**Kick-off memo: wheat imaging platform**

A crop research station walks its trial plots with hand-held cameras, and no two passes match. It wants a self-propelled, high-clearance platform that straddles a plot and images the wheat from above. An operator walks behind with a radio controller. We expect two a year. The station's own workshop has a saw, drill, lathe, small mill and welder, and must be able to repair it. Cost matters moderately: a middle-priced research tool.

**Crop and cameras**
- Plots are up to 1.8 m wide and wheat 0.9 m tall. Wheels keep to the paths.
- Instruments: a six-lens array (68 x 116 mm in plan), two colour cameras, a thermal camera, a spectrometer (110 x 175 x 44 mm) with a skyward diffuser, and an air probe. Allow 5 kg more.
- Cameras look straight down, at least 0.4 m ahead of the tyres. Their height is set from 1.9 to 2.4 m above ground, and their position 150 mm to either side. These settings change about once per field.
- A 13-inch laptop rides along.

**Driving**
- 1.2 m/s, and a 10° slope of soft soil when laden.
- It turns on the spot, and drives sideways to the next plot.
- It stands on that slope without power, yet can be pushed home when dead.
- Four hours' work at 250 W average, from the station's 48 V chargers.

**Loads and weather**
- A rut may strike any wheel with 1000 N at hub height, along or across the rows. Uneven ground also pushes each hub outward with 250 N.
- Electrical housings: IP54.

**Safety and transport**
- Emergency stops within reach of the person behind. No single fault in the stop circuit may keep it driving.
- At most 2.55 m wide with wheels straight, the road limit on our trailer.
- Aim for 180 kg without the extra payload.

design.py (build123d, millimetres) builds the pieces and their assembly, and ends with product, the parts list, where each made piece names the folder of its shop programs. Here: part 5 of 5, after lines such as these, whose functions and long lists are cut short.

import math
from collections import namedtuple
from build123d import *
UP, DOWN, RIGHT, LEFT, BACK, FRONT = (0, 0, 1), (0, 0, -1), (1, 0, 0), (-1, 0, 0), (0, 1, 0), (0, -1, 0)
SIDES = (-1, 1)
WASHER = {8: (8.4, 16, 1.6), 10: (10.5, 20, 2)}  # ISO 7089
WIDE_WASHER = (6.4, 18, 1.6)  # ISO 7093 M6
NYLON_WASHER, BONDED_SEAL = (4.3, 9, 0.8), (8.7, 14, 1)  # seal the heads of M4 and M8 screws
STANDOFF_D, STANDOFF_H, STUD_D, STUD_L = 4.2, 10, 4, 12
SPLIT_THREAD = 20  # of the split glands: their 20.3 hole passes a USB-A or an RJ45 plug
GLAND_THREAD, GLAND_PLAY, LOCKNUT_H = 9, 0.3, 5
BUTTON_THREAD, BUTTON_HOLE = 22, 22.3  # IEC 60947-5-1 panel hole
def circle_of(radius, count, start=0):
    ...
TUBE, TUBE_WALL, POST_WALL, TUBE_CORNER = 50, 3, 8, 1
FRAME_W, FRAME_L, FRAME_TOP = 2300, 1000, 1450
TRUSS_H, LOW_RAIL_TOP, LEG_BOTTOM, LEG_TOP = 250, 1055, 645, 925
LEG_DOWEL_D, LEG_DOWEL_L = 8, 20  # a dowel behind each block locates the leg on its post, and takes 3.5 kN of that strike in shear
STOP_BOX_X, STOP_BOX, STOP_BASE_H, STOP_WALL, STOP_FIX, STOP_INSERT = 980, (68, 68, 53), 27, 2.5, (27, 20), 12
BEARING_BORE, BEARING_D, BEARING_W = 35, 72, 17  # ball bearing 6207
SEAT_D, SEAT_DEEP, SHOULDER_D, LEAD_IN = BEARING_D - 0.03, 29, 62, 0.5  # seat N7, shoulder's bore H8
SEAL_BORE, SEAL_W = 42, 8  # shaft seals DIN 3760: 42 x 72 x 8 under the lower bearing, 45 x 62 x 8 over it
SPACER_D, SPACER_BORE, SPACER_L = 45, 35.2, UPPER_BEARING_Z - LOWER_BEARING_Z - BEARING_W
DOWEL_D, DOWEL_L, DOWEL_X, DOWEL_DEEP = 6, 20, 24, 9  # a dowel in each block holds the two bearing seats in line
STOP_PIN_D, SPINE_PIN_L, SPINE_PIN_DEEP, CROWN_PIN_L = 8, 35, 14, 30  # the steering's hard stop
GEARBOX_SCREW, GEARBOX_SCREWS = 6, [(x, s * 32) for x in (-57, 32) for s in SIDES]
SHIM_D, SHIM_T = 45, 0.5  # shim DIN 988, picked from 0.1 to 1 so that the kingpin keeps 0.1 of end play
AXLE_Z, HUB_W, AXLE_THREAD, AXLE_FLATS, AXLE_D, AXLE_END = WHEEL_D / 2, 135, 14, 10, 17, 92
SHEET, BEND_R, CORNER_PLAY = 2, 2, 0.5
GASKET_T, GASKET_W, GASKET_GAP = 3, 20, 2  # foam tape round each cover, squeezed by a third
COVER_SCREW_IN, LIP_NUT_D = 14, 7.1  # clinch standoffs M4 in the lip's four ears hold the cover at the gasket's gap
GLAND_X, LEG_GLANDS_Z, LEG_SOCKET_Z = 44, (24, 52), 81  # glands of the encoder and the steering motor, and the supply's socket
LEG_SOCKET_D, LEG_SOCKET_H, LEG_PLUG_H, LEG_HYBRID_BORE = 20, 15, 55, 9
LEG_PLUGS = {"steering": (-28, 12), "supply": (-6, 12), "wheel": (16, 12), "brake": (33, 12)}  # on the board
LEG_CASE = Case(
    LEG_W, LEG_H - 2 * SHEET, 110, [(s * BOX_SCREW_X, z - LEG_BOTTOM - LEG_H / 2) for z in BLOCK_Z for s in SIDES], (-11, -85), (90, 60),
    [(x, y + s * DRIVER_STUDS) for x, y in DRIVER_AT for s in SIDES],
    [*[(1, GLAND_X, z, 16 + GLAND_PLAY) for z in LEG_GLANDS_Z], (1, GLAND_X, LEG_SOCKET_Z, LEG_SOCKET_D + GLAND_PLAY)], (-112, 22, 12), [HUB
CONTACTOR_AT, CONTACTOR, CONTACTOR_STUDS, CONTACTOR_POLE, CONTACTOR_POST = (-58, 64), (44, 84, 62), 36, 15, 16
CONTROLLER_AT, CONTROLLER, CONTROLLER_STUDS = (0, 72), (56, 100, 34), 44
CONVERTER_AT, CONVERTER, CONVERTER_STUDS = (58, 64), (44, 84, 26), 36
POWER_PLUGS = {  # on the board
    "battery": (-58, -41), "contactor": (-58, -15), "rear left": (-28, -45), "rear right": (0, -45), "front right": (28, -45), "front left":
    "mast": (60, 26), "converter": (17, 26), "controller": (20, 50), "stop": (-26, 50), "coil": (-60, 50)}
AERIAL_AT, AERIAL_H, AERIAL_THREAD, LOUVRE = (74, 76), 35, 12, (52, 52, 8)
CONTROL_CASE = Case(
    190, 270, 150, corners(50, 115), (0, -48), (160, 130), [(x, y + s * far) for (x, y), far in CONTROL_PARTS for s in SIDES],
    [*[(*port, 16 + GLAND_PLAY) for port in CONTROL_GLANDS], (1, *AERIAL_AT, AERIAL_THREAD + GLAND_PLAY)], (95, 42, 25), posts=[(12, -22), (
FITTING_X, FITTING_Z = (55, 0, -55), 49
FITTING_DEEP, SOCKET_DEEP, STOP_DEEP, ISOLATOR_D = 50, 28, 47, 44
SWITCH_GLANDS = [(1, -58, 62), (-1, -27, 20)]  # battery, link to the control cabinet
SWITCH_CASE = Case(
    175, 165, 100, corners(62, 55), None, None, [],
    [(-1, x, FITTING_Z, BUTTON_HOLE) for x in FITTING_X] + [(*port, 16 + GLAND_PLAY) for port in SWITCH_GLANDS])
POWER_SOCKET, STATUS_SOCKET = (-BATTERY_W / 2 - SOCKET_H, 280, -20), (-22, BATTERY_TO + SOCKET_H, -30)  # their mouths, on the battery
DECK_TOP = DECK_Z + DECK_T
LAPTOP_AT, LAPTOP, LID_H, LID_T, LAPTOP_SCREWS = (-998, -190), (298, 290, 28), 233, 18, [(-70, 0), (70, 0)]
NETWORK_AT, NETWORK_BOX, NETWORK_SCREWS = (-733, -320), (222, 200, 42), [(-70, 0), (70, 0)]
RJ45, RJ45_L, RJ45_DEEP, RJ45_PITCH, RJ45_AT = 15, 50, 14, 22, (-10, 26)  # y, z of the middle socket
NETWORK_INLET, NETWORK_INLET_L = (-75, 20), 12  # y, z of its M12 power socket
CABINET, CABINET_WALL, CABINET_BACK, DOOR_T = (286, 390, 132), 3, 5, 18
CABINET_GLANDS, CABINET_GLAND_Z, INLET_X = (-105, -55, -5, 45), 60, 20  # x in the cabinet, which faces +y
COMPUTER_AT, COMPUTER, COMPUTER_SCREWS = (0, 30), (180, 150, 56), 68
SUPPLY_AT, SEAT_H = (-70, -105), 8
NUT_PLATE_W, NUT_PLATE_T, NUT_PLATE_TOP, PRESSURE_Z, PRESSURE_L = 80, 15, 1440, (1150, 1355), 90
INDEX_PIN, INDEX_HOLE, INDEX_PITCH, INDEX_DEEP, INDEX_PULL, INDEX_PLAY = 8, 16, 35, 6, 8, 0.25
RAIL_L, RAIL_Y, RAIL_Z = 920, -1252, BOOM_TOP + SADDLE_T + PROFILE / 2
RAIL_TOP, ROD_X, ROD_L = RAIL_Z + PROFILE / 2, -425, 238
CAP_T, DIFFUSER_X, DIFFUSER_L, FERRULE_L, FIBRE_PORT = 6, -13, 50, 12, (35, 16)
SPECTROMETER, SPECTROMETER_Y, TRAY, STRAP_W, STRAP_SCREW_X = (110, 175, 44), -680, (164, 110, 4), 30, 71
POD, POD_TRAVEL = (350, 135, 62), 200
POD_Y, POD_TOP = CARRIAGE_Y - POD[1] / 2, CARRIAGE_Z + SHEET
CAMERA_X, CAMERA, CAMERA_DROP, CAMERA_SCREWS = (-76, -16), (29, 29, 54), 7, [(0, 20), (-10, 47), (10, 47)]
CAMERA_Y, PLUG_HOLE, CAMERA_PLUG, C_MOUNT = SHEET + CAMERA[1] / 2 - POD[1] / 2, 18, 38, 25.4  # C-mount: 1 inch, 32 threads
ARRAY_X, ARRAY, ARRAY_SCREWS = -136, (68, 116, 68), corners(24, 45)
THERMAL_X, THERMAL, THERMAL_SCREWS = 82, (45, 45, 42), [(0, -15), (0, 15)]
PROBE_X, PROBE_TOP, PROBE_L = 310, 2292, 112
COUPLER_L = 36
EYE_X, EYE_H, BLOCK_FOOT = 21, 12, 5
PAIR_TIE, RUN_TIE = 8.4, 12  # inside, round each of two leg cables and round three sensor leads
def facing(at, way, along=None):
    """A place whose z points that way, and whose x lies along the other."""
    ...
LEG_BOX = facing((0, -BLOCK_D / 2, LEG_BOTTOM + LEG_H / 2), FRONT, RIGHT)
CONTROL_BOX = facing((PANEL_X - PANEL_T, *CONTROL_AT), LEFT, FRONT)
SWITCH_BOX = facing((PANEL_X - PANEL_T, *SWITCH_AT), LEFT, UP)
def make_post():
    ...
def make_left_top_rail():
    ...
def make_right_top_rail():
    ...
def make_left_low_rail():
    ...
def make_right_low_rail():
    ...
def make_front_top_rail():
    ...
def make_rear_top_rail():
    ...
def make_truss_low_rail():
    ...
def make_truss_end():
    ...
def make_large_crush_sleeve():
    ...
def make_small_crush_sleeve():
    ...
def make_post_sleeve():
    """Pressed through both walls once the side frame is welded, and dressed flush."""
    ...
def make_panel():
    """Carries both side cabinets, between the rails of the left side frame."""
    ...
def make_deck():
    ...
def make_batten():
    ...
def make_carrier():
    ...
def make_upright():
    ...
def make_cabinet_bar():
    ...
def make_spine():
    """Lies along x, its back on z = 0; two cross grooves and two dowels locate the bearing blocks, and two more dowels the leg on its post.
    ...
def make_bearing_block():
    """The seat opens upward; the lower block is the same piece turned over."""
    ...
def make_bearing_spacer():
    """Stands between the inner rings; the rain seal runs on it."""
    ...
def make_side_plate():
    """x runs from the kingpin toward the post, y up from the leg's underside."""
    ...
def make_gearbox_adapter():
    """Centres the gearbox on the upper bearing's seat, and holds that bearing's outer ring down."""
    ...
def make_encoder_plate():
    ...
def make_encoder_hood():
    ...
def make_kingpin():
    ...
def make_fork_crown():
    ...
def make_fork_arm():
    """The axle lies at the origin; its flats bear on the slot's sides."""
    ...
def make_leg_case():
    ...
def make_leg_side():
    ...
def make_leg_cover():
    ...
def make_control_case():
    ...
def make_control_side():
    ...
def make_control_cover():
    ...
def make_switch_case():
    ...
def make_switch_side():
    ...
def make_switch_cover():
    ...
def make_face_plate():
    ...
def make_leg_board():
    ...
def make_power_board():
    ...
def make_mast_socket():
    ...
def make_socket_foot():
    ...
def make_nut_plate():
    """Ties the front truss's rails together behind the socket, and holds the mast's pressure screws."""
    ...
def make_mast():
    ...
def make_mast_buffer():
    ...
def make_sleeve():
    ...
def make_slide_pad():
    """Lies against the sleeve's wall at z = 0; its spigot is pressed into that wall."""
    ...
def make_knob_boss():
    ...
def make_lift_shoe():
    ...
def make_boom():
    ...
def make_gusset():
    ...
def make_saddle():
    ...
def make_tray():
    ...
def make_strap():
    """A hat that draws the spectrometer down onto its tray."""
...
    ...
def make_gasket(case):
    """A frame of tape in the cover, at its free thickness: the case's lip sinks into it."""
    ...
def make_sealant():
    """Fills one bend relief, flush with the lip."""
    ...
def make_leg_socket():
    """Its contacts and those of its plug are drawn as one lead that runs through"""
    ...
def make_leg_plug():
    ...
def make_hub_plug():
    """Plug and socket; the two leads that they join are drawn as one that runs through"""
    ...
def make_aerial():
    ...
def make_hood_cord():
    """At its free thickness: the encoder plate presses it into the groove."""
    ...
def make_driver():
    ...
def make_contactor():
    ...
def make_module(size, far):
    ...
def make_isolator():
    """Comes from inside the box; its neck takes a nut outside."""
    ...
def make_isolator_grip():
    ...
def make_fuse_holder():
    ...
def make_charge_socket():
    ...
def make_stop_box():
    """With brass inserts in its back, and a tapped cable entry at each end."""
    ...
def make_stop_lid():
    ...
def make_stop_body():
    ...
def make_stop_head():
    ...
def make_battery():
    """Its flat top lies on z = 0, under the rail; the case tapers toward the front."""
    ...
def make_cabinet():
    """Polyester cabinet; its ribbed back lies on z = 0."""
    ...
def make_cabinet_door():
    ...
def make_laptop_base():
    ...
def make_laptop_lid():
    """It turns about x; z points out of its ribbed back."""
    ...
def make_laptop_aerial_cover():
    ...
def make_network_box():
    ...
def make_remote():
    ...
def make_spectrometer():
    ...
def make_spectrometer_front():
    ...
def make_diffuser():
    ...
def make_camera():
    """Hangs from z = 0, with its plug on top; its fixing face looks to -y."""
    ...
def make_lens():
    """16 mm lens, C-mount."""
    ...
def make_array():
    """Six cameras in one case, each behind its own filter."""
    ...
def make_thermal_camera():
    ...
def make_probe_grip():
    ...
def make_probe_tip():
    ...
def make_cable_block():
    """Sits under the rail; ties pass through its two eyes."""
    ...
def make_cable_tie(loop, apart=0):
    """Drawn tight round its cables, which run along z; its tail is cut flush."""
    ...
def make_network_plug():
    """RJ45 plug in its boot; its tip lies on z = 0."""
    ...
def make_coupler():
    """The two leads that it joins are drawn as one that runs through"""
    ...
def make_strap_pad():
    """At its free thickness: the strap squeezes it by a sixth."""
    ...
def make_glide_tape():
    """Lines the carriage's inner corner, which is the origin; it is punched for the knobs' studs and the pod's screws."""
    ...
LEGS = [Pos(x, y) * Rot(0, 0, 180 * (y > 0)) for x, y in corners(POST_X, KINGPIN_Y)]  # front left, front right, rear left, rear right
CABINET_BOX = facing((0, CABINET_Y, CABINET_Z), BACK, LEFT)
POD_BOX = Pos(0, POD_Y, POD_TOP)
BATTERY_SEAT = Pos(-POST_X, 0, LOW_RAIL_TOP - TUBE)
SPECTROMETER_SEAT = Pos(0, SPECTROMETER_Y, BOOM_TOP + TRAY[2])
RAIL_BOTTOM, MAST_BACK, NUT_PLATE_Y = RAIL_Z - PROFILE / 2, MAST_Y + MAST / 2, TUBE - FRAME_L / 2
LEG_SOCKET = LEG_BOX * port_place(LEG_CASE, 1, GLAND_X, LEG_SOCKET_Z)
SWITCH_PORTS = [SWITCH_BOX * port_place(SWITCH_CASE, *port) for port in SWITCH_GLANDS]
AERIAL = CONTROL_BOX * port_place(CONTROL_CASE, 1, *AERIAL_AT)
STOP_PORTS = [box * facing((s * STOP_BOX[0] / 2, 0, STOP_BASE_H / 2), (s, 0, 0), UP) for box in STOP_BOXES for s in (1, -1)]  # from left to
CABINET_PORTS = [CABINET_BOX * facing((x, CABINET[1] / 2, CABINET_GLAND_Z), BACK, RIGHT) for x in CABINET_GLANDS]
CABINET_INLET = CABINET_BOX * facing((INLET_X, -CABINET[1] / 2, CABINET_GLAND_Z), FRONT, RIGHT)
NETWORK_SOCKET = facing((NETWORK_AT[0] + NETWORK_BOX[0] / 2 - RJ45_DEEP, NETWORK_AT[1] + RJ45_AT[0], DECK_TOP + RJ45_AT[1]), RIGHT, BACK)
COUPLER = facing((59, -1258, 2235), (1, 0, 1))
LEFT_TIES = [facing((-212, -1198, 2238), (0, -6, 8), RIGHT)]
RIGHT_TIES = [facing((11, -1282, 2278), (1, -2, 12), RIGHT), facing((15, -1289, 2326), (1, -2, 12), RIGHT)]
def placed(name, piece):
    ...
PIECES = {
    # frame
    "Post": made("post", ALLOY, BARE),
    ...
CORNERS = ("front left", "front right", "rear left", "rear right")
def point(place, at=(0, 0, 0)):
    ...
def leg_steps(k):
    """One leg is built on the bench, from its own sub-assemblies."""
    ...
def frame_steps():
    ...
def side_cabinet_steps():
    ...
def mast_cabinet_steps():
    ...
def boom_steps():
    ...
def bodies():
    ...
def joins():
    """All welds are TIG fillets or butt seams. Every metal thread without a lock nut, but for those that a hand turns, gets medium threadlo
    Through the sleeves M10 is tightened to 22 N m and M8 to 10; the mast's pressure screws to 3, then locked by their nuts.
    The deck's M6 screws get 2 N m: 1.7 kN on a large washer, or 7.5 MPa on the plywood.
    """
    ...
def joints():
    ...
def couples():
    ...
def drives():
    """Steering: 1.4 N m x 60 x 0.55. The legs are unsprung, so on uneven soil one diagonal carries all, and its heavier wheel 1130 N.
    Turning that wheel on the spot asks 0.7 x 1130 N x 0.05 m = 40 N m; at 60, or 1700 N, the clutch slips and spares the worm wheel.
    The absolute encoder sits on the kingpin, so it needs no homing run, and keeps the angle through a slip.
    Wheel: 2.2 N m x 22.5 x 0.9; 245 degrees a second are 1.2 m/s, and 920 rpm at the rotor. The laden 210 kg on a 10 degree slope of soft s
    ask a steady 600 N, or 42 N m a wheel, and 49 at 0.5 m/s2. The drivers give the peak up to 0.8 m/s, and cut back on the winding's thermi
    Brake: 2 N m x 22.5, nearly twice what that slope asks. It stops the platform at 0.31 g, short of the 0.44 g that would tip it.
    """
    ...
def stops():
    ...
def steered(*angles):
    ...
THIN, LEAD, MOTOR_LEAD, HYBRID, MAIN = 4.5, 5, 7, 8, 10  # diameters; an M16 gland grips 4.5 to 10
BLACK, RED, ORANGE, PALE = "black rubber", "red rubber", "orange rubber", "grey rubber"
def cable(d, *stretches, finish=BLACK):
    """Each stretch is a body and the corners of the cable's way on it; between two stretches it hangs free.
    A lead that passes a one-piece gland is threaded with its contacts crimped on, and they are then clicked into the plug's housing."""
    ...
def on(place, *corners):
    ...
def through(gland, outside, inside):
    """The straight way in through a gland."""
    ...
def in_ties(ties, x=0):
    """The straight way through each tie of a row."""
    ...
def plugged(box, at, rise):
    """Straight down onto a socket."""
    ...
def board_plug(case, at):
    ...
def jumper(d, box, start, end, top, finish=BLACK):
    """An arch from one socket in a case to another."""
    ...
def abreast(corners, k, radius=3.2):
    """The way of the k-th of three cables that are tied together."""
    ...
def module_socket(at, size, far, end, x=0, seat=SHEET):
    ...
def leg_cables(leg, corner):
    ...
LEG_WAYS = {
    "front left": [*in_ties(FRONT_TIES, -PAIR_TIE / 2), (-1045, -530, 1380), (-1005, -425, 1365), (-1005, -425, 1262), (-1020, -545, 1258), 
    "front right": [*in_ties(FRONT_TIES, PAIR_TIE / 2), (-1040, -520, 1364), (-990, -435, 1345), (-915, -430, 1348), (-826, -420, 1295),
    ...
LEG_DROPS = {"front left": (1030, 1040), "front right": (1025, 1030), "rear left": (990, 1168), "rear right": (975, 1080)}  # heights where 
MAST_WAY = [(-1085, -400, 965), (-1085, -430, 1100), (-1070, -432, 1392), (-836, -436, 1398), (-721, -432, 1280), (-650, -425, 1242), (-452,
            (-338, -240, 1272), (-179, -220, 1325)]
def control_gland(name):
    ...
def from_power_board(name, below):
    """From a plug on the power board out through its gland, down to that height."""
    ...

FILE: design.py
def supply_cables():
    battery_gland, link_gland = SWITCH_PORTS
    wall = SWITCH_CASE.h / 2
    isolator, fuse = [(x, FITTING_DEEP - wall, FITTING_Z) for x in FITTING_X[:2]]
    charge = (FITTING_X[2], SOCKET_DEEP - wall, FITTING_Z)
    side, to_button = FITTING_Z + ISOLATOR_D / 2, STOP_BOX[0] / 2 - 10
    battery_in = (SWITCH_GLANDS[0][1], wall - GLAND_THREAD, SWITCH_GLANDS[0][2])
    found = [
        cable(MAIN, ("frame", [point(BATTERY_SEAT, POWER_SOCKET), (-1226, 280, 985), (-1205, 375, 1055), (-1200, 435, 1115)] + through(battery_gland, 125, 0)[:3]), finish=ORANGE),
        cable(LEAD, ("frame", on(SWITCH_BOX, battery_in, (battery_in[0], 30, battery_in[2]), (fuse[0] - 5, 5, FITTING_Z), (fuse[0] - 5, *fuse[1:]))), finish=RED),
        cable(LEAD, ("frame", on(SWITCH_BOX, battery_in, (battery_in[0], 45, battery_in[2]), (-10, 10, 90), (isolator[0], -42, 90), (isolator[0], -42, side)))),
        cable(LEAD, ("frame", on(SWITCH_BOX, (fuse[0] + 5, *fuse[1:]), (fuse[0] + 5, -10, FITTING_Z), (isolator[0] - 5, -10, FITTING_Z), (isolator[0] - 5, *isolator[1:]))), finish=RED),
        cable(LEAD, ("frame", on(SWITCH_BOX, (charge[0] + 4, *charge[1:]), (charge[0] + 4, -37, FITTING_Z), (fuse[0] - 10, -37, FITTING_Z))), finish=RED),
        cable(LEAD, ("frame", on(SWITCH_BOX, (charge[0] - 4, *charge[1:]), (charge[0] - 4, -25, FITTING_Z), (charge[0] + 10, -25, 90), (isolator[0], -56, 90), (isolator[0], -56, side)))),
        cable(MAIN, ("frame", on(SWITCH_BOX, (isolator[0] + 4, *isolator[1:]), (isolator[0] + 4, 12, FITTING_Z)) + through(link_gland, 100, 95)[::-1]
                     + [(-1195, -20, 1140), (-1218, 5, 1000), (-1218, -110, 968)] + from_power_board("battery", 985)[::-1])),
        cable(LEAD, ("frame", through(STOP_PORTS[1], 70, to_button)[::-1] + [(x, FRAME_L / 2 + LEAD / 2, FRAME_TOP - TUBE / 2) for x in (-800, 800)]
                     + through(STOP_PORTS[2], 70, to_button))),
        cable(LEAD, ("frame", through(STOP_PORTS[0], 70, to_button)[::-1] + [(-1090, 512, 1250), (-1145, 512, 1235), (-1166, 512, 1235), (-1166, 490, 1235), (-1162, 395, 1235)]
                     + [(-1160, 385, 1400), (-1158, 230, 1458), (-1158, 20, 1458), (-1166, -30, 1385), (-1178, -120, 1385), (-1182, -205, 1428)]
                     + through(control_gland("stop"), 55, 100) + plugged(CONTROL_BOX, board_plug(CONTROL_CASE, POWER_PLUGS["stop"]), 58))),
        cable(THIN, ("frame", [point(BATTERY_SEAT, STATUS_SOCKET), (-1147, 385, 975), (-1182, 400, 1080), (-1185, 400, 1185), (-1190, 335, 1140), (-1190, 130, 1138), (-1165, -140, 1215),
                               (-1165, -165, 1420)] + through(control_gland("battery status"), 47, 25)
                     + plugged(CONTROL_BOX, module_socket(CONTROLLER_AT, CONTROLLER, CONTROLLER_STUDS, 1, -14), 26))),
        cable(MAIN, ("frame", from_power_board("mast", 965) + MAST_WAY + through(CABINET_INLET, 130, 40)
                       + on(CABINET_BOX, (-10, -125, 100)) + plugged(CABINET_BOX, module_socket(SUPPLY_AT, CONVERTER, CONVERTER_STUDS, -1, 0, CABINET_BACK + SEAT_H), 53))),
        jumper(THIN, CABINET_BOX, module_socket(SUPPLY_AT, CONVERTER, CONVERTER_STUDS, -1, -11, CABINET_BACK + SEAT_H),  # its CAN pair runs on from that plug
               module_socket(COMPUTER_AT, COMPUTER, COMPUTER_SCREWS, -1, 55, CABINET_BACK + SEAT_H), 116)]
    for leg, corner in zip(LEGS, CORNERS):
        low, high = LEG_DROPS[corner]
        socket = on(leg * LEG_SOCKET, (0, 0, high - LEG_TOP), (0, 0, LEG_PLUG_H), (0, 0, -GLAND_THREAD))
        inside = on(leg * LEG_BOX, (GLAND_X, 30, LEG_SOCKET_Z)) + plugged(leg * LEG_BOX, board_plug(LEG_CASE, LEG_PLUGS["supply"]), 74)
        found.append(cable(HYBRID, ("frame", from_power_board(corner, low) + LEG_WAYS[corner] + socket + inside)))
    return found


def control_cables():
    plug = {name: board_plug(CONTROL_CASE, at) for name, at in POWER_PLUGS.items()}
    poles = [(CONTACTOR_AT[0], CONTACTOR_AT[1] + s * CONTACTOR_POLE, SHEET + CONTACTOR[2] + CONTACTOR_POST) for s in SIDES]
    controller, converter = (CONTROLLER_AT, CONTROLLER, CONTROLLER_STUDS), (CONVERTER_AT, CONVERTER, CONVERTER_STUDS)
    x, y, z = plug["contactor"]
    inlet = Pos(*NETWORK_AT, DECK_TOP) * facing((NETWORK_BOX[0] / 2, *NETWORK_INLET), RIGHT)
    network = [(-1166, -470, 1440), (-1158, -516, 1450), (-1071, -512, 1445), (-973, -510, 1398), (-880, -512, 1325), (-851, -512, 1220), (-800, -512, 1095), (-705, -512, 1068),
               (-605, -512, 1108), (-556, -512, 1225), (-570, -510, 1368), (-592, -512, 1475)]
    return [
        jumper(6, CONTROL_BOX, (x, y + 3.6, z), poles[0], 104, RED),
        jumper(6, CONTROL_BOX, (x, y - 3.6, z), poles[1], 124, RED),
        jumper(3, CONTROL_BOX, plug["coil"], (CONTACTOR_AT[0] + 15, CONTACTOR_AT[1] - 22, SHEET + CONTACTOR[2]), 82),
        jumper(LEAD, CONTROL_BOX, plug["controller"], module_socket(*controller, -1), 66),
        jumper(THIN, CONTROL_BOX, plug["converter"], module_socket(*converter, -1), 58, RED),
        jumper(THIN, CONTROL_BOX, module_socket(*converter, 1, -8), module_socket(*controller, 1, 14), 64, RED),
        cable(3, ("frame", on(AERIAL, (0, 0, -GLAND_THREAD), (0, 0, -22)) + on(CONTROL_BOX, (55, 108, 100)) + plugged(CONTROL_BOX, module_socket(*controller, 1), 56))),
        cable(LEAD, ("frame", plugged(CONTROL_BOX, module_socket(*converter, 1, 6), 34)[::-1] + through(control_gland("network"), 50, 25)[::-1] + network
                     + on(inlet, (0, 0, NETWORK_INLET_L + 40), (0, 0, NETWORK_INLET_L))))]

def sensor_cables():
    seat = CABINET_BACK + SEAT_H
    computer = (COMPUTER_AT, COMPUTER, COMPUTER_SCREWS)

    def from_computer(gland, rise):
        x = CABINET_GLANDS[gland]
        return plugged(CABINET_BOX, module_socket(*computer, 1, 0.7 * x, seat), 30)[::-1] + on(CABINET_BOX, (0.7 * x, 125, 107)) + through(CABINET_PORTS[gland], rise, 30)[::-1]

    def tied(k, gland, rise, corners):
        """The way of one cable of a run, as far as it is fast to the frame."""
        shift = Vector(*circle_of(3.2, 3)[k], 0)
        return [tuple(Vector(at) + shift) for at in from_computer(gland, rise)] + abreast(corners, k)

    # The left run bows forward and outward, so that it keeps slack with the boom at its top stop and the pod at its left one
    left_low = [(-190, -310, 1945), (-290, -560, 1855), (-365, -790, 1800), (-385, -890, 1805)]
    left_high = [(-320, -1140, 2000), (-212, -1150, 2180), *in_ties(LEFT_TIES), (-205, -1300, 2395)]
    right_low, right_high = [(-120, -330, 1900), (-190, -400, 1800), (-139, -540, 1757), (-112, -640, 1765)], [(-8, -1155, 2065), (8, -1265, 2206), *in_ties(RIGHT_TIES)]
    left_wall, plug_top = ARRAY_X - ARRAY[0] / 2, CAMERA_PLUG - CAMERA_DROP
    left_ends = [
        on(POD_BOX, (-215, 0, -31), (-195, -10, -31), (left_wall, -10, -31)),
        on(POD_BOX, (-200, 25, 25), (-140, -20, 62)) + plugged(POD_BOX, (CAMERA_X[0], CAMERA_Y + 2, plug_top), 28),
        on(POD_BOX, (-195, 38, 20), (-90, -10, 60), (-48, -45, 150)) + plugged(POD_BOX, (CAMERA_X[1], CAMERA_Y + 2, plug_top), 119)]
    spare = [(50, -1294, 2400), (-8, -1304, 2398), (5, -1296, 2272), (98, -1286, 2237), (180, -1288, 2287), (232, -1292, 2362)]  # behind the cameras' view
    right_ends = [
        spare + on(POD_BOX, (150, 0, -70), (150, 0, -22), (THERMAL_X + THERMAL[0] / 2, 0, -22)),
        on(POD_BOX, (-25, 20, -30), (ARRAY_X + ARRAY[0] / 2, 20, -30))]
    found = [cable(LEAD, ("frame", tied(k, 3, 92, left_low)), ("pod", abreast(left_high, k) + end)) for k, end in enumerate(left_ends)]
    found += [cable(LEAD, ("frame", tied(k, 2, 70, right_low)), ("pod", abreast(right_high, k) + end)) for k, end in enumerate(right_ends)]
    spectrometer = on(SPECTROMETER_SEAT, (-40, SPECTROMETER[1] / 2 + 55, SPECTROMETER[2] / 2), (-40, SPECTROMETER[1] / 2, SPECTROMETER[2] / 2))
    port, ferrule = (FIBRE_PORT[0], -SPECTROMETER[1] / 2 - FIBRE_PORT[1], SPECTROMETER[2] / 2), RAIL_TOP + ROD_L + CAP_T - FERRULE_L
    return found + [
        cable(3, ("frame", tied(2, 2, 70, right_low)), ("pod", abreast(right_high[:2], 2) + [(28, -1277, 2284), (116, -1275, 2259), (157, -1270, 2213)]),
              ("probe", [(240, RAIL_Y, 2135), (PROBE_X, RAIL_Y, 2135), (PROBE_X, RAIL_Y, PROBE_TOP - PROBE_L)])),
        cable(THIN, ("boom", [(PROBE_X, RAIL_Y, RAIL_BOTTOM - EYE_H), (PROBE_X, RAIL_Y, RAIL_BOTTOM - 2 * EYE_H)]),
              ("probe", [(PROBE_X, RAIL_Y, PROBE_TOP + EYE_H), (PROBE_X, RAIL_Y, PROBE_TOP)])),
        cable(THIN, ("pod", on(POD_BOX, (ARRAY_X + ARRAY[0] / 2, 42, -45), (-72, 42, -45)) + [(-32, -1258, 2214)]
                     + on(COUPLER, (0, 0, -50), (0, 0, -COUPLER_L / 2), (0, 0, COUPLER_L / 2), (0, 0, 70))
                     + on(POD_BOX, (128, 12, -75), (128, 12, -34), (THERMAL_X + THERMAL[0] / 2, 12, -34)))),
        cable(6, ("frame", from_computer(1, 55) + [(-40, -305, 1905), (-155, -325, 1690), (-98, -335, 1678), (-94, -345, 1760)]),
              ("boom", [(-56, -478, 2200), (-45, -490, 2280)] + spectrometer)),
        cable(3, ("boom", on(SPECTROMETER_SEAT, port, (port[0], port[1] - 45, port[2])) + [(30, -850, 2345), (-60, -880, 2315), (-198, -960, 2262), (-365, -1120, 2295),
                  (-468, -1245, 2375), (-468, RAIL_Y, 2490), (ROD_X + DIFFUSER_X, RAIL_Y, 2560), (ROD_X + DIFFUSER_X, RAIL_Y, ferrule)])),
        cable(6, ("frame", from_computer(0, 70) + [(-47, -262, 1962), (-180, -300, 1972), (-275, -320, 1900), (-322, -325, 1814), (-362, -330, 1665), (-430, -330, 1535)]
                  + on(NETWORK_SOCKET, (0, 0, 110), (0, 0, RJ45_L))), finish=PALE),
        cable(LEAD, ("frame", on(NETWORK_SOCKET, (2 * RJ45_PITCH, 0, 0), (2 * RJ45_PITCH, 0, 50), (140, -20, 50))
                     + [(LAPTOP_AT[0] + LAPTOP[0] / 2 + 60, LAPTOP_AT[1], DECK_TOP + 6), (LAPTOP_AT[0] + LAPTOP[0] / 2, LAPTOP_AT[1], DECK_TOP + 12)]), finish=PALE),
        jumper(LEAD, CABINET_BOX, module_socket(SUPPLY_AT, CONVERTER, CONVERTER_STUDS, 1, 0, seat), module_socket(*computer, -1, SUPPLY_AT[0], seat), 102, RED)]


# Rails
#   48 V, 25 A with all wheels at their rating and 42 A for seconds: battery, orange lead, 30 A time-delay fuse and isolator in the switch box,
#     link cable (2 x 4 mm2), power board J1. The charging socket lies behind the fuse and before the isolator, on both poles.
#   48 V for the drives, 38 A peak: behind the contactor, a 15 A fuse and a hybrid cable (2 x 1.5 mm2, ENABLE and CAN) to each leg's socket and board.
#   48 V STOP, 0.8 A: from the battery's side of the contactor (3 A fuse) to the two stop relays. Behind both their contacts it is SAFE, which feeds
#     the contactor's coil, the precharge and, through a diode, ENABLE: the eight drivers' enable inputs and the four brakes.
#   12 V, 1 A: control converter (3 A fuse; its output limits itself at 5 A) to the vehicle controller and the network box's power socket.
#   12 V, 4 A, isolated: sensor converter (3 A fuse, mast cable) to the camera computer, which feeds the array and, by USB, the other sensors.
#     The mast cable's CAN pair runs on from the converter's plug to the computer, and brings it travel, heading and the stop signal.
# In each leg
#   Steering motor, 3.2 A from the rail and 10 A in a phase at peak, with its Hall sensors: steering driver, 7 mm lead.
#   Kingpin encoder, 5 V: steering driver, 4.5 mm lead.
#   Hub motor, 5.4 A from the rail at its rating and 6.4 A at most, 11 A in a phase at peak, with its Hall sensors and thermistor: wheel driver,
#     7 mm lead round the kingpin, through the crown, and by a plug inside the fork to the axle.
#   Wheel brake, 48 V 8 W from ENABLE: the leg board's transistor, two cores of the hub's lead. Without power, the red screw in the axle's end releases it.
#   Release switch, which that screw opens: one more core returns the brake's supply through it, as ARMED, to the wheel driver's enable input.
#     A wheel whose brake is released cannot be driven, and the controller moves no axis until all four wheel drivers report ARMED.
# Stop circuit
#   Two channels, each through one contact of both stop buttons (5 mm lead) and one of the controller's watchdog relays to a force-guided relay.
#     The first switches its coil's plus and the second its coil's minus, so a short between them blows the fuse.
#   The relays' contacts lie in series. Either one drops the contactor and the precharge, blocks the drivers' bridges and closes the brakes, even with a
#     welded contactor or on a slope. Blocked, the hubs generate 35 V at most, so the drives' rail needs no dump resistor.
#   The relays' break contacts are read back. Both must report after every stop, or there is no restart; so one stuck contact is found before a second fails.
#   To start, the controller closes both relays and sees that the drives' rail stays dead (no weld). It switches on the precharge (4.7 ohms, diode and
#     0.75 A resettable fuse), closes the contactor once it reads 90 %, and gives up after 0.5 s. Then each wheel pulls against its closed brake, to prove it.
#     After a stop both relays stay open until the operator resets them.
#   The radio comes in by the aerial on the control cabinet and a 3 mm coaxial lead.
#   The battery reports its charge and temperature to the controller by a 4.5 mm lead. There is no fan; laptop and remote control have their own cells.
def cables():
    return supply_cables() + control_cables() + [one for leg, corner in zip(LEGS, CORNERS) for one in leg_cables(leg, corner)] + sensor_cables()


if __name__ == "__main__":
    slot_nut = make_slot_nut()
    assembly = Compound(children=[
        *placed("Post", make_post()),  # Post
        *placed("Left top rail", make_left_top_rail()),  # Left top rail
        *placed("Right top rail", make_right_top_rail()),  # Right top rail
        *placed("Left low rail", make_left_low_rail()),  # Left low rail
        *placed("Right low rail", make_right_low_rail()),  # Right low rail
        *placed("Front top rail", make_front_top_rail()),  # Front top rail
        *placed("Rear top rail", make_rear_top_rail()),  # Rear top rail
        *placed("Truss low rail", make_truss_low_rail()),  # Truss low rail
        *placed("Truss end", make_truss_end()),  # Truss end
        *placed("Large crush sleeve", make_large_crush_sleeve()),  # Large crush sleeve
        *placed("Small crush sleeve", make_small_crush_sleeve()),  # Small crush sleeve
        *placed("Post sleeve", make_post_sleeve()),  # Post sleeve
        *placed("Truss washer", make_ring(*WASHER[10])),  # Truss washer
        *placed("Truss bolt", make_hex_bolt(10, 120)),  # Truss bolt
        *placed("Truss nut washer", make_ring(*WASHER[10])),  # Truss nut washer
        *placed("Truss nut", make_nut(10)),  # Truss nut
        *placed("Spine", make_spine()),  # Spine
        *placed("Block dowel", make_dowel(DOWEL_D, DOWEL_L)),  # Block dowel
        *placed("Leg dowel", make_dowel(LEG_DOWEL_D, LEG_DOWEL_L)),  # Leg dowel
        *placed("Spine stop pin", make_dowel(STOP_PIN_D, SPINE_PIN_L)),  # Spine stop pin
        *placed("Post washer", make_ring(*WASHER[10])),  # Post washer
        *placed("Post bolt", make_hex_bolt(10, 65)),  # Post bolt
        *placed("Bearing block", make_bearing_block()),  # Bearing block
        *placed("Spine screw", make_cap_screw(8, 25)),  # Spine screw
        *placed("Side plate", make_side_plate()),  # Side plate
        *placed("Side screw", make_button_screw(6, 16)),  # Side screw
        *placed("Bearing outer ring", make_bearing_outer()),  # Bearing outer ring
        *placed("Bearing inner ring", make_bearing_inner()),  # Bearing inner ring
        *placed("Bearing spacer", make_bearing_spacer()),  # Bearing spacer
        *placed("Shaft seal", make_shaft_seal(SEAL_BORE, BEARING_D)),  # Shaft seal
        *placed("Rain seal", make_shaft_seal(SPACER_D, SHOULDER_D)),  # Rain seal
        *placed("Kingpin", make_kingpin()),  # Kingpin
        *placed("Shim", make_ring(BEARING_BORE + 0.1, SHIM_D, SHIM_T)),  # Shim
        *placed("Circlip", make_circlip()),  # Circlip
        *placed("Key", make_key()),  # Key
        *placed("Gearbox adapter", make_gearbox_adapter()),  # Gearbox adapter
        *placed("Gearbox case", make_gearbox_case()),  # Gearbox case
        *placed("Worm wheel", make_worm_wheel()),  # Worm wheel
        *placed("Slip clutch", make_slip_clutch()),  # Slip clutch
        *placed("Worm", make_worm()),  # Worm
        *placed("Encoder plate", make_encoder_plate()),  # Encoder plate
        *placed("Gearbox screw", make_cap_screw(GEARBOX_SCREW, 95)),  # Gearbox screw
        *placed("Steering motor case", make_motor_case()),  # Steering motor case
        *placed("Steering stator", make_motor_stator()),  # Steering stator
        *placed("Steering rotor", make_motor_rotor()),  # Steering rotor
        *placed("Motor screw", make_cap_screw(5, 100)),  # Motor screw
        *placed("Encoder", make_encoder()),  # Encoder
        *placed("Encoder disc", make_encoder_disc()),  # Encoder disc
        *placed("Encoder set screw", make_set_screw(3, 3)),  # Encoder set screw
        *placed("Encoder screw", make_cap_screw(3, 8)),  # Encoder screw
        *placed("Encoder hood", make_encoder_hood()),  # Encoder hood
        *placed("Hood cord", make_hood_cord()),  # Hood cord
        *placed("Hood gland", make_gland(12)),  # Hood gland
        *placed("Hood gland nut", make_locknut(12)),  # Hood gland nut
        *placed("Hood washer", make_ring(*NYLON_WASHER)),  # Hood washer
        *placed("Hood screw", make_cap_screw(4, 35)),  # Hood screw
        *placed("Fork crown", make_fork_crown()),  # Fork crown
        *placed("Crown stop pin", make_dowel(STOP_PIN_D, CROWN_PIN_L)),  # Crown stop pin
        *placed("Lead bush", make_lead_bush()),  # Lead bush
        *placed("Fork arm", make_fork_arm()),  # Fork arm
        *placed("Fork screw", make_cap_screw(8, 25)),  # Fork screw
        *placed("Hub axle", make_hub_axle()),  # Hub axle
        *placed("Hub planet", make_hub_planet()),  # Hub planet
        *placed("Hub stator", make_hub_stator()),  # Hub stator
        *placed("Hub winding", make_hub_winding()),  # Hub winding
        *placed("Hub Hall board", make_hub_hall_board()),  # Hub Hall board
        *placed("Hub brake", make_hub_brake()),  # Hub brake
        *placed("Brake release screw", make_brake_release_screw()),  # Brake release screw
        *placed("Release switch", make_release_switch()),  # Release switch
        *placed("Hub rotor", make_hub_rotor()),  # Hub rotor
        *placed("Hub ring gear", make_hub_ring_gear()),  # Hub ring gear
        *placed("Hub shell", make_hub_shell()),  # Hub shell
        *placed("Hub cover", make_hub_cover()),  # Hub cover
        *placed("Hub bearing", make_ring(AXLE_D + 0.1, 35, 10)),  # Hub bearing
        *placed("Rim", make_rim()),  # Rim
        *placed("Tyre", make_tyre()),  # Tyre
        *placed("Wheel screw", make_cap_screw(6, 20)),  # Wheel screw
        *placed("Axle nut", make_axle_nut()),  # Axle nut
        *placed("Fork clip", make_cable_clamp()),  # Fork clip
        *placed("Clip screw", make_button_screw(5, 8)),  # Clip screw
        *placed("Hub plug", make_hub_plug()),  # Hub plug
        *placed("Leg case", make_leg_case()),  # Leg case
        *placed("Leg side", make_leg_side()),  # Leg side
        *placed("Leg lip nut", make_ring(4, LIP_NUT_D, SHEET + GASKET_GAP)),  # Leg lip nut
        *placed("Leg sealant", make_sealant()),  # Leg sealant
        *placed("Leg stud", make_stud()),  # Leg stud
        *placed("Leg standoff", make_ring(3, STANDOFF_D, STANDOFF_H)),  # Leg standoff
        *placed("Leg case screw", make_button_screw(5, 12)),  # Leg case screw
        *placed("Motor driver", make_driver()),  # Motor driver
        *placed("Driver nut", make_nut(4)),  # Driver nut
        *placed("Leg board", make_leg_board()),  # Leg board
        *placed("Leg board screw", make_button_screw(3, 6)),  # Leg board screw
        *placed("Leg gland", make_gland(16)),  # Leg gland
        *placed("Leg gland nut", make_locknut(16)),  # Leg gland nut
        *placed("Leg socket", make_leg_socket()),  # Leg socket
        *placed("Leg socket nut", make_locknut(LEG_SOCKET_D)),  # Leg socket nut
        *placed("Leg plug", make_leg_plug()),  # Leg plug
        *placed("Leg vent", make_screw_cap(LEG_CASE.vent[2], 16, 7)),  # Leg vent
        *placed("Leg vent nut", make_locknut(LEG_CASE.vent[2])),  # Leg vent nut
        *placed("Leg cover", make_leg_cover()),  # Leg cover
        *placed("Leg gasket", make_gasket(LEG_CASE)),  # Leg gasket
        *placed("Leg cover screw", make_button_screw(4, 6)),  # Leg cover screw
        *placed("Face plate", make_face_plate()),  # Face plate
        *placed("Panel", make_panel()),  # Panel
        *placed("Panel nut", make_clinch_nut(5)),  # Panel nut
        *placed("Panel shim", make_panel_shim()),  # Panel shim
        *placed("Hanger bolt", make_hex_bolt(8, 90)),  # Hanger bolt
        *placed("Hanger washer", make_ring(*WASHER[8])),  # Hanger washer
        *placed("Hanger nut", make_nut(8)),  # Hanger nut
        *placed("Battery", make_battery()),  # Battery
        *placed("Battery bolt", make_hex_bolt(8, 65)),  # Battery bolt
        *placed("Panel bolt", make_hex_bolt(8, 65)),  # Panel bolt
        *placed("Panel lock nut", make_nut(8)),  # Panel lock nut
        *placed("Control case", make_control_case()),  # Control case
        *placed("Switch case", make_switch_case()),  # Switch case
        *placed("Control side", make_control_side()),  # Control side
        *placed("Switch side", make_switch_side()),  # Switch side
        *placed("Case screw", make_button_screw(5, 8)),  # Case screw
        *placed("Control lip nut", make_ring(4, LIP_NUT_D, SHEET + GASKET_GAP)),  # Control lip nut
        *placed("Switch lip nut", make_ring(4, LIP_NUT_D, SHEET + GASKET_GAP)),  # Switch lip nut
        *placed("Control sealant", make_sealant()),  # Control sealant
        *placed("Switch sealant", make_sealant()),  # Switch sealant
        *placed("Control stud", make_stud()),  # Control stud
        *placed("Control standoff", make_ring(3, STANDOFF_D, STANDOFF_H)),  # Control standoff
        *placed("Contactor", make_contactor()),  # Contactor
        *placed("Vehicle controller", make_module(CONTROLLER, CONTROLLER_STUDS)),  # Vehicle controller
        *placed("Control converter", make_module(CONVERTER, CONVERTER_STUDS)),  # Control converter
        *placed("Control nut", make_nut(4)),  # Control nut
        *placed("Power board", make_power_board()),  # Power board
        *placed("Power board screw", make_button_screw(3, 6)),  # Power board screw
        *placed("Control gland", make_gland(16)),  # Control gland
        *placed("Control gland nut", make_locknut(16)),  # Control gland nut
        *placed("Control vent", make_louvre()),  # Control vent
        *placed("Control vent nut", make_locknut(CONTROL_CASE.vent[2])),  # Control vent nut
        *placed("Aerial", make_aerial()),  # Aerial
        *placed("Aerial nut", make_locknut(AERIAL_THREAD)),  # Aerial nut
        *placed("Switch gland", make_gland(16)),  # Switch gland
        *placed("Switch gland nut", make_locknut(16)),  # Switch gland nut
        *placed("Isolator", make_isolator()),  # Isolator
        *placed("Isolator nut", make_locknut(BUTTON_THREAD)),  # Isolator nut
        *placed("Isolator grip", make_isolator_grip()),  # Isolator grip
        *placed("Grip screw", make_button_screw(3, 10)),  # Grip screw
        *placed("Fuse holder", make_fuse_holder()),  # Fuse holder
        *placed("Charge socket", make_charge_socket()),  # Charge socket
        *placed("Fitting nut", make_locknut(BUTTON_THREAD)),  # Fitting nut
        *placed("Control cover", make_control_cover()),  # Control cover
        *placed("Switch cover", make_switch_cover()),  # Switch cover
        *placed("Control gasket", make_gasket(CONTROL_CASE)),  # Control gasket
        *placed("Switch gasket", make_gasket(SWITCH_CASE)),  # Switch gasket
        *placed("Control cover screw", make_button_screw(4, 6)),  # Control cover screw
        *placed("Switch cover screw", make_button_screw(4, 6)),  # Switch cover screw
        *placed("Stop box", make_stop_box()),  # Stop box
        *placed("Stop box lid", make_stop_lid()),  # Stop box lid
        *placed("Stop button", make_stop_body()),  # Stop button
        *placed("Stop button head", make_stop_head()),  # Stop button head
        *placed("Stop gland", make_gland(16)),  # Stop gland
        *placed("Stop blank", make_screw_cap(16, 20, 4)),  # Stop blank
        *placed("Stop box screw", make_cap_screw(4, 60)),  # Stop box screw
        *placed("Batten", make_batten()),  # Batten
        *placed("Deck", make_deck()),  # Deck
        *placed("Deck bolt", make_sunk_screw(8, 90)),  # Deck bolt
        *placed("Deck nut", make_nut(8)),  # Deck nut
        *placed("Batten washer", make_ring(*WIDE_WASHER)),  # Batten washer
        *placed("Batten screw", make_button_screw(6, 30)),  # Batten screw
        *placed("Laptop base", make_laptop_base()),  # Laptop base
        *placed("Laptop lid", make_laptop_lid()),  # Laptop lid
        *placed("Laptop aerial cover", make_laptop_aerial_cover()),  # Laptop aerial cover
        *placed("Network box", make_network_box()),  # Network box
        *placed("Deck screw", make_button_screw(5, 25)),  # Deck screw
        *placed("Network plug", make_network_plug()),  # Network plug
        *placed("Remote control", make_remote()),  # Remote control
        *placed("Carrier", make_carrier()),  # Carrier
        *placed("Carrier washer", make_ring(*WASHER[8])),  # Carrier washer
        *placed("Carrier bolt", make_hex_bolt(8, 110)),  # Carrier bolt
        *placed("Carrier nut", make_nut(8)),  # Carrier nut
        *placed("Upright", make_upright()),  # Upright
        *placed("Upright screw", make_button_screw(8, 60)),  # Upright screw
        *placed("Stand bracket", make_bracket()),  # Stand bracket
        *placed("Stand slot nut", slot_nut),  # Stand slot nut
        *placed("Stand screw", make_button_screw(8, 16)),  # Stand screw
        *placed("Cabinet bar", make_cabinet_bar()),  # Cabinet bar
        *placed("Bar slot nut", slot_nut),  # Bar slot nut
        *placed("Bar screw", make_button_screw(8, 50)),  # Bar screw
        *placed("Cabinet", make_cabinet()),  # Cabinet
        *placed("Cabinet slot nut", slot_nut),  # Cabinet slot nut
        *placed("Cabinet seal", make_ring(*BONDED_SEAL)),  # Cabinet seal
        *placed("Cabinet screw", make_button_screw(8, 16)),  # Cabinet screw
        *placed("Camera computer", make_module(COMPUTER, COMPUTER_SCREWS)),  # Camera computer
        *placed("Sensor converter", make_module(CONVERTER, CONVERTER_STUDS)),  # Sensor converter
        *placed("Module screw", make_cap_screw(4, 10)),  # Module screw
        *placed("Cabinet gland", make_split_gland()),  # Cabinet gland
        *placed("Cabinet gland nut", make_locknut(SPLIT_THREAD)),  # Cabinet gland nut
        *placed("Inlet gland", make_gland(25)),  # Inlet gland
        *placed("Inlet gland nut", make_locknut(25)),  # Inlet gland nut
        *placed("Cabinet door", make_cabinet_door()),  # Cabinet door
        *placed("Door screw", make_cap_screw(5, 20)),  # Door screw
        *placed("Mast socket", make_mast_socket()),  # Mast socket
        *placed("Socket foot", make_socket_foot()),  # Socket foot
        *placed("Nut plate", make_nut_plate()),  # Nut plate
        *placed("Mast buffer", make_mast_buffer()),  # Mast buffer
        *placed("Mast", make_mast()),  # Mast
        *placed("Pressure screw", make_hex_bolt(10, PRESSURE_L)),  # Pressure screw
        *placed("Pressure nut", make_nut(10, insert=False)),  # Pressure nut
        *placed("Mast stop screw", make_cap_screw(4, 6)),  # Mast stop screw
        *placed("Sleeve", make_sleeve()),  # Sleeve
        *placed("Slide pad", make_slide_pad()),  # Slide pad
        *placed("Knob boss", make_knob_boss()),  # Knob boss
        *placed("Lift shoe", make_lift_shoe()),  # Lift shoe
        *placed("Lift knob bush", make_lift_knob_bush()),  # Lift knob bush
        *placed("Lift knob body", make_lift_knob_body()),  # Lift knob body
        *placed("Lift knob", make_lift_knob()),  # Lift knob
        *placed("Boom", make_boom()),  # Boom
        *placed("Gusset", make_gusset()),  # Gusset
        *placed("Saddle", make_saddle()),  # Saddle
        *placed("Tray", make_tray()),  # Tray
        *placed("Spectrometer", make_spectrometer()),  # Spectrometer
        *placed("Spectrometer front", make_spectrometer_front()),  # Spectrometer front
        *placed("Strap", make_strap()),  # Strap
        *placed("Strap pad", make_strap_pad()),  # Strap pad
        *placed("Strap screw", make_button_screw(4, 6)),  # Strap screw
        *placed("Cross rail", make_cross_rail()),  # Cross rail
        *placed("Under slot nut", slot_nut),  # Under slot nut
        *placed("Saddle washer", make_ring(*WASHER[8])),  # Saddle washer
        *placed("Saddle screw", make_button_screw(8, 20)),  # Saddle screw
        *placed("Block screw", make_button_screw(8, 16)),  # Block screw
        *placed("Cable block", make_cable_block()),  # Cable block
        *placed("Sensor rod", make_sensor_rod()),  # Sensor rod
        *placed("Rod screw", make_button_screw(8, 60)),  # Rod screw
        *placed("Rod bracket", make_bracket()),  # Rod bracket
        *placed("Rod slot nut", slot_nut),  # Rod slot nut
        *placed("Rod bracket screw", make_button_screw(8, 16)),  # Rod bracket screw
        *placed("Rod cap", make_rod_cap()),  # Rod cap
        *placed("Rod cap screw", make_button_screw(8, 20)),  # Rod cap screw
        *placed("Diffuser", make_diffuser()),  # Diffuser
        *placed("Stop slot nut", slot_nut),  # Stop slot nut
        *placed("Pod stop screw", make_cap_screw(8, 10)),  # Pod stop screw
        *placed("Probe", make_probe_grip()),  # Probe
        *placed("Probe tip", make_probe_tip()),  # Probe tip
        *placed("Carriage", make_carriage()),  # Carriage
        *placed("Glide tape", make_glide_tape()),  # Glide tape
        *placed("Carriage hook", make_carriage_hook()),  # Carriage hook
        *placed("Hook screw", make_button_screw(4, 20)),  # Hook screw
        *placed("Pod slot bar", make_slot_bar()),  # Pod slot bar
        *placed("Pod knob", make_star_knob(40, 26, 8, 16)),  # Pod knob
        *placed("Pod housing", make_pod_housing()),  # Pod housing
        *placed("Pod nut", make_clinch_nut(4)),  # Pod nut
        *placed("Pod screw", make_sunk_screw(4, 10)),  # Pod screw
        *placed("Colour camera", make_camera()),  # Colour camera
        *placed("Lens", make_lens()),  # Lens
        *placed("Camera screw", make_button_screw(3, 6)),  # Camera screw
        *placed("Multispectral array", make_array()),  # Multispectral array
        *placed("Thermal camera", make_thermal_camera()),  # Thermal camera
        *placed("Sensor screw", make_button_screw(4, 8)),  # Sensor screw
        *placed("Lead coupler", make_coupler()),  # Lead coupler
        *placed("Leg cable tie", make_cable_tie(PAIR_TIE, PAIR_TIE)),  # Leg cable tie
        *placed("Sensor cable tie", make_cable_tie(RUN_TIE)),  # Sensor cable tie
    ])

    product = {
        "name": "High-clearance wheat imaging platform",
        "yearly": 2,
        "pieces": PIECES,
        "bodies": bodies(),
        "joins": joins(),
        "joints": joints(),
        "couples": couples(),
        "drives": drives(),
        "stops": stops(),
        "rolls": {"along": FRONT, "wheels": [[f"{corner} wheel", f"Tyre-{n}"] for n, corner in enumerate(CORNERS, 1)]},
        "tools": [{"on": "Pod housing-1", "at": [0, POD_Y, POD_TOP - POD[2]], "payload_kg": 5}],
        "cables": cables(),
        "order": (frame_steps() + [step for k in range(len(LEGS)) for step in leg_steps(k)]
                  + side_cabinet_steps() + mast_cabinet_steps() + boom_steps()),
        "show": [
            {"move": {"lift clamp": 180, "lift pin": INDEX_PULL}, "seconds": 0.3},
            {"move": {"lift": -13 * INDEX_PITCH, "pod shift": 180}, "seconds": 1},
            {"move": {"lift": 6 * INDEX_PITCH, "pod shift": 0}, "seconds": 1},
            {"move": {"lift clamp": 0, "lift pin": 0}, "seconds": 0.3},
            {"move": {"roll": 600}, "seconds": 1},
            {"move": {"roll": 1200}, "seconds": 1},
            {"move": steered(-90, 90, 90, -90), "seconds": 1.5},
            {"move": steered(0, 0, 0, 0), "seconds": 1.5},
        ],
        "carries": [{"on": ["Pod housing-1"], "newtons": 50}],
        "spec": {"grams": 180000,
                 "volts": 48, "watts": 250, "run_hours": 4, "ip": 54,  # the watts are the mean in work; the IP number is that of legs and cabinets
                 "loads": [{"on": "Hub axle-1", "newtons": 250, "way": LEFT},  # 500 N spread each side of the portal
                           {"on": "Hub axle-1", "newtons": 1000, "way": BACK},  # a wheel strikes a rut
                           {"on": "Hub axle-1", "newtons": 1000, "way": RIGHT}]},  # and does so as the platform crosses the rows
    }
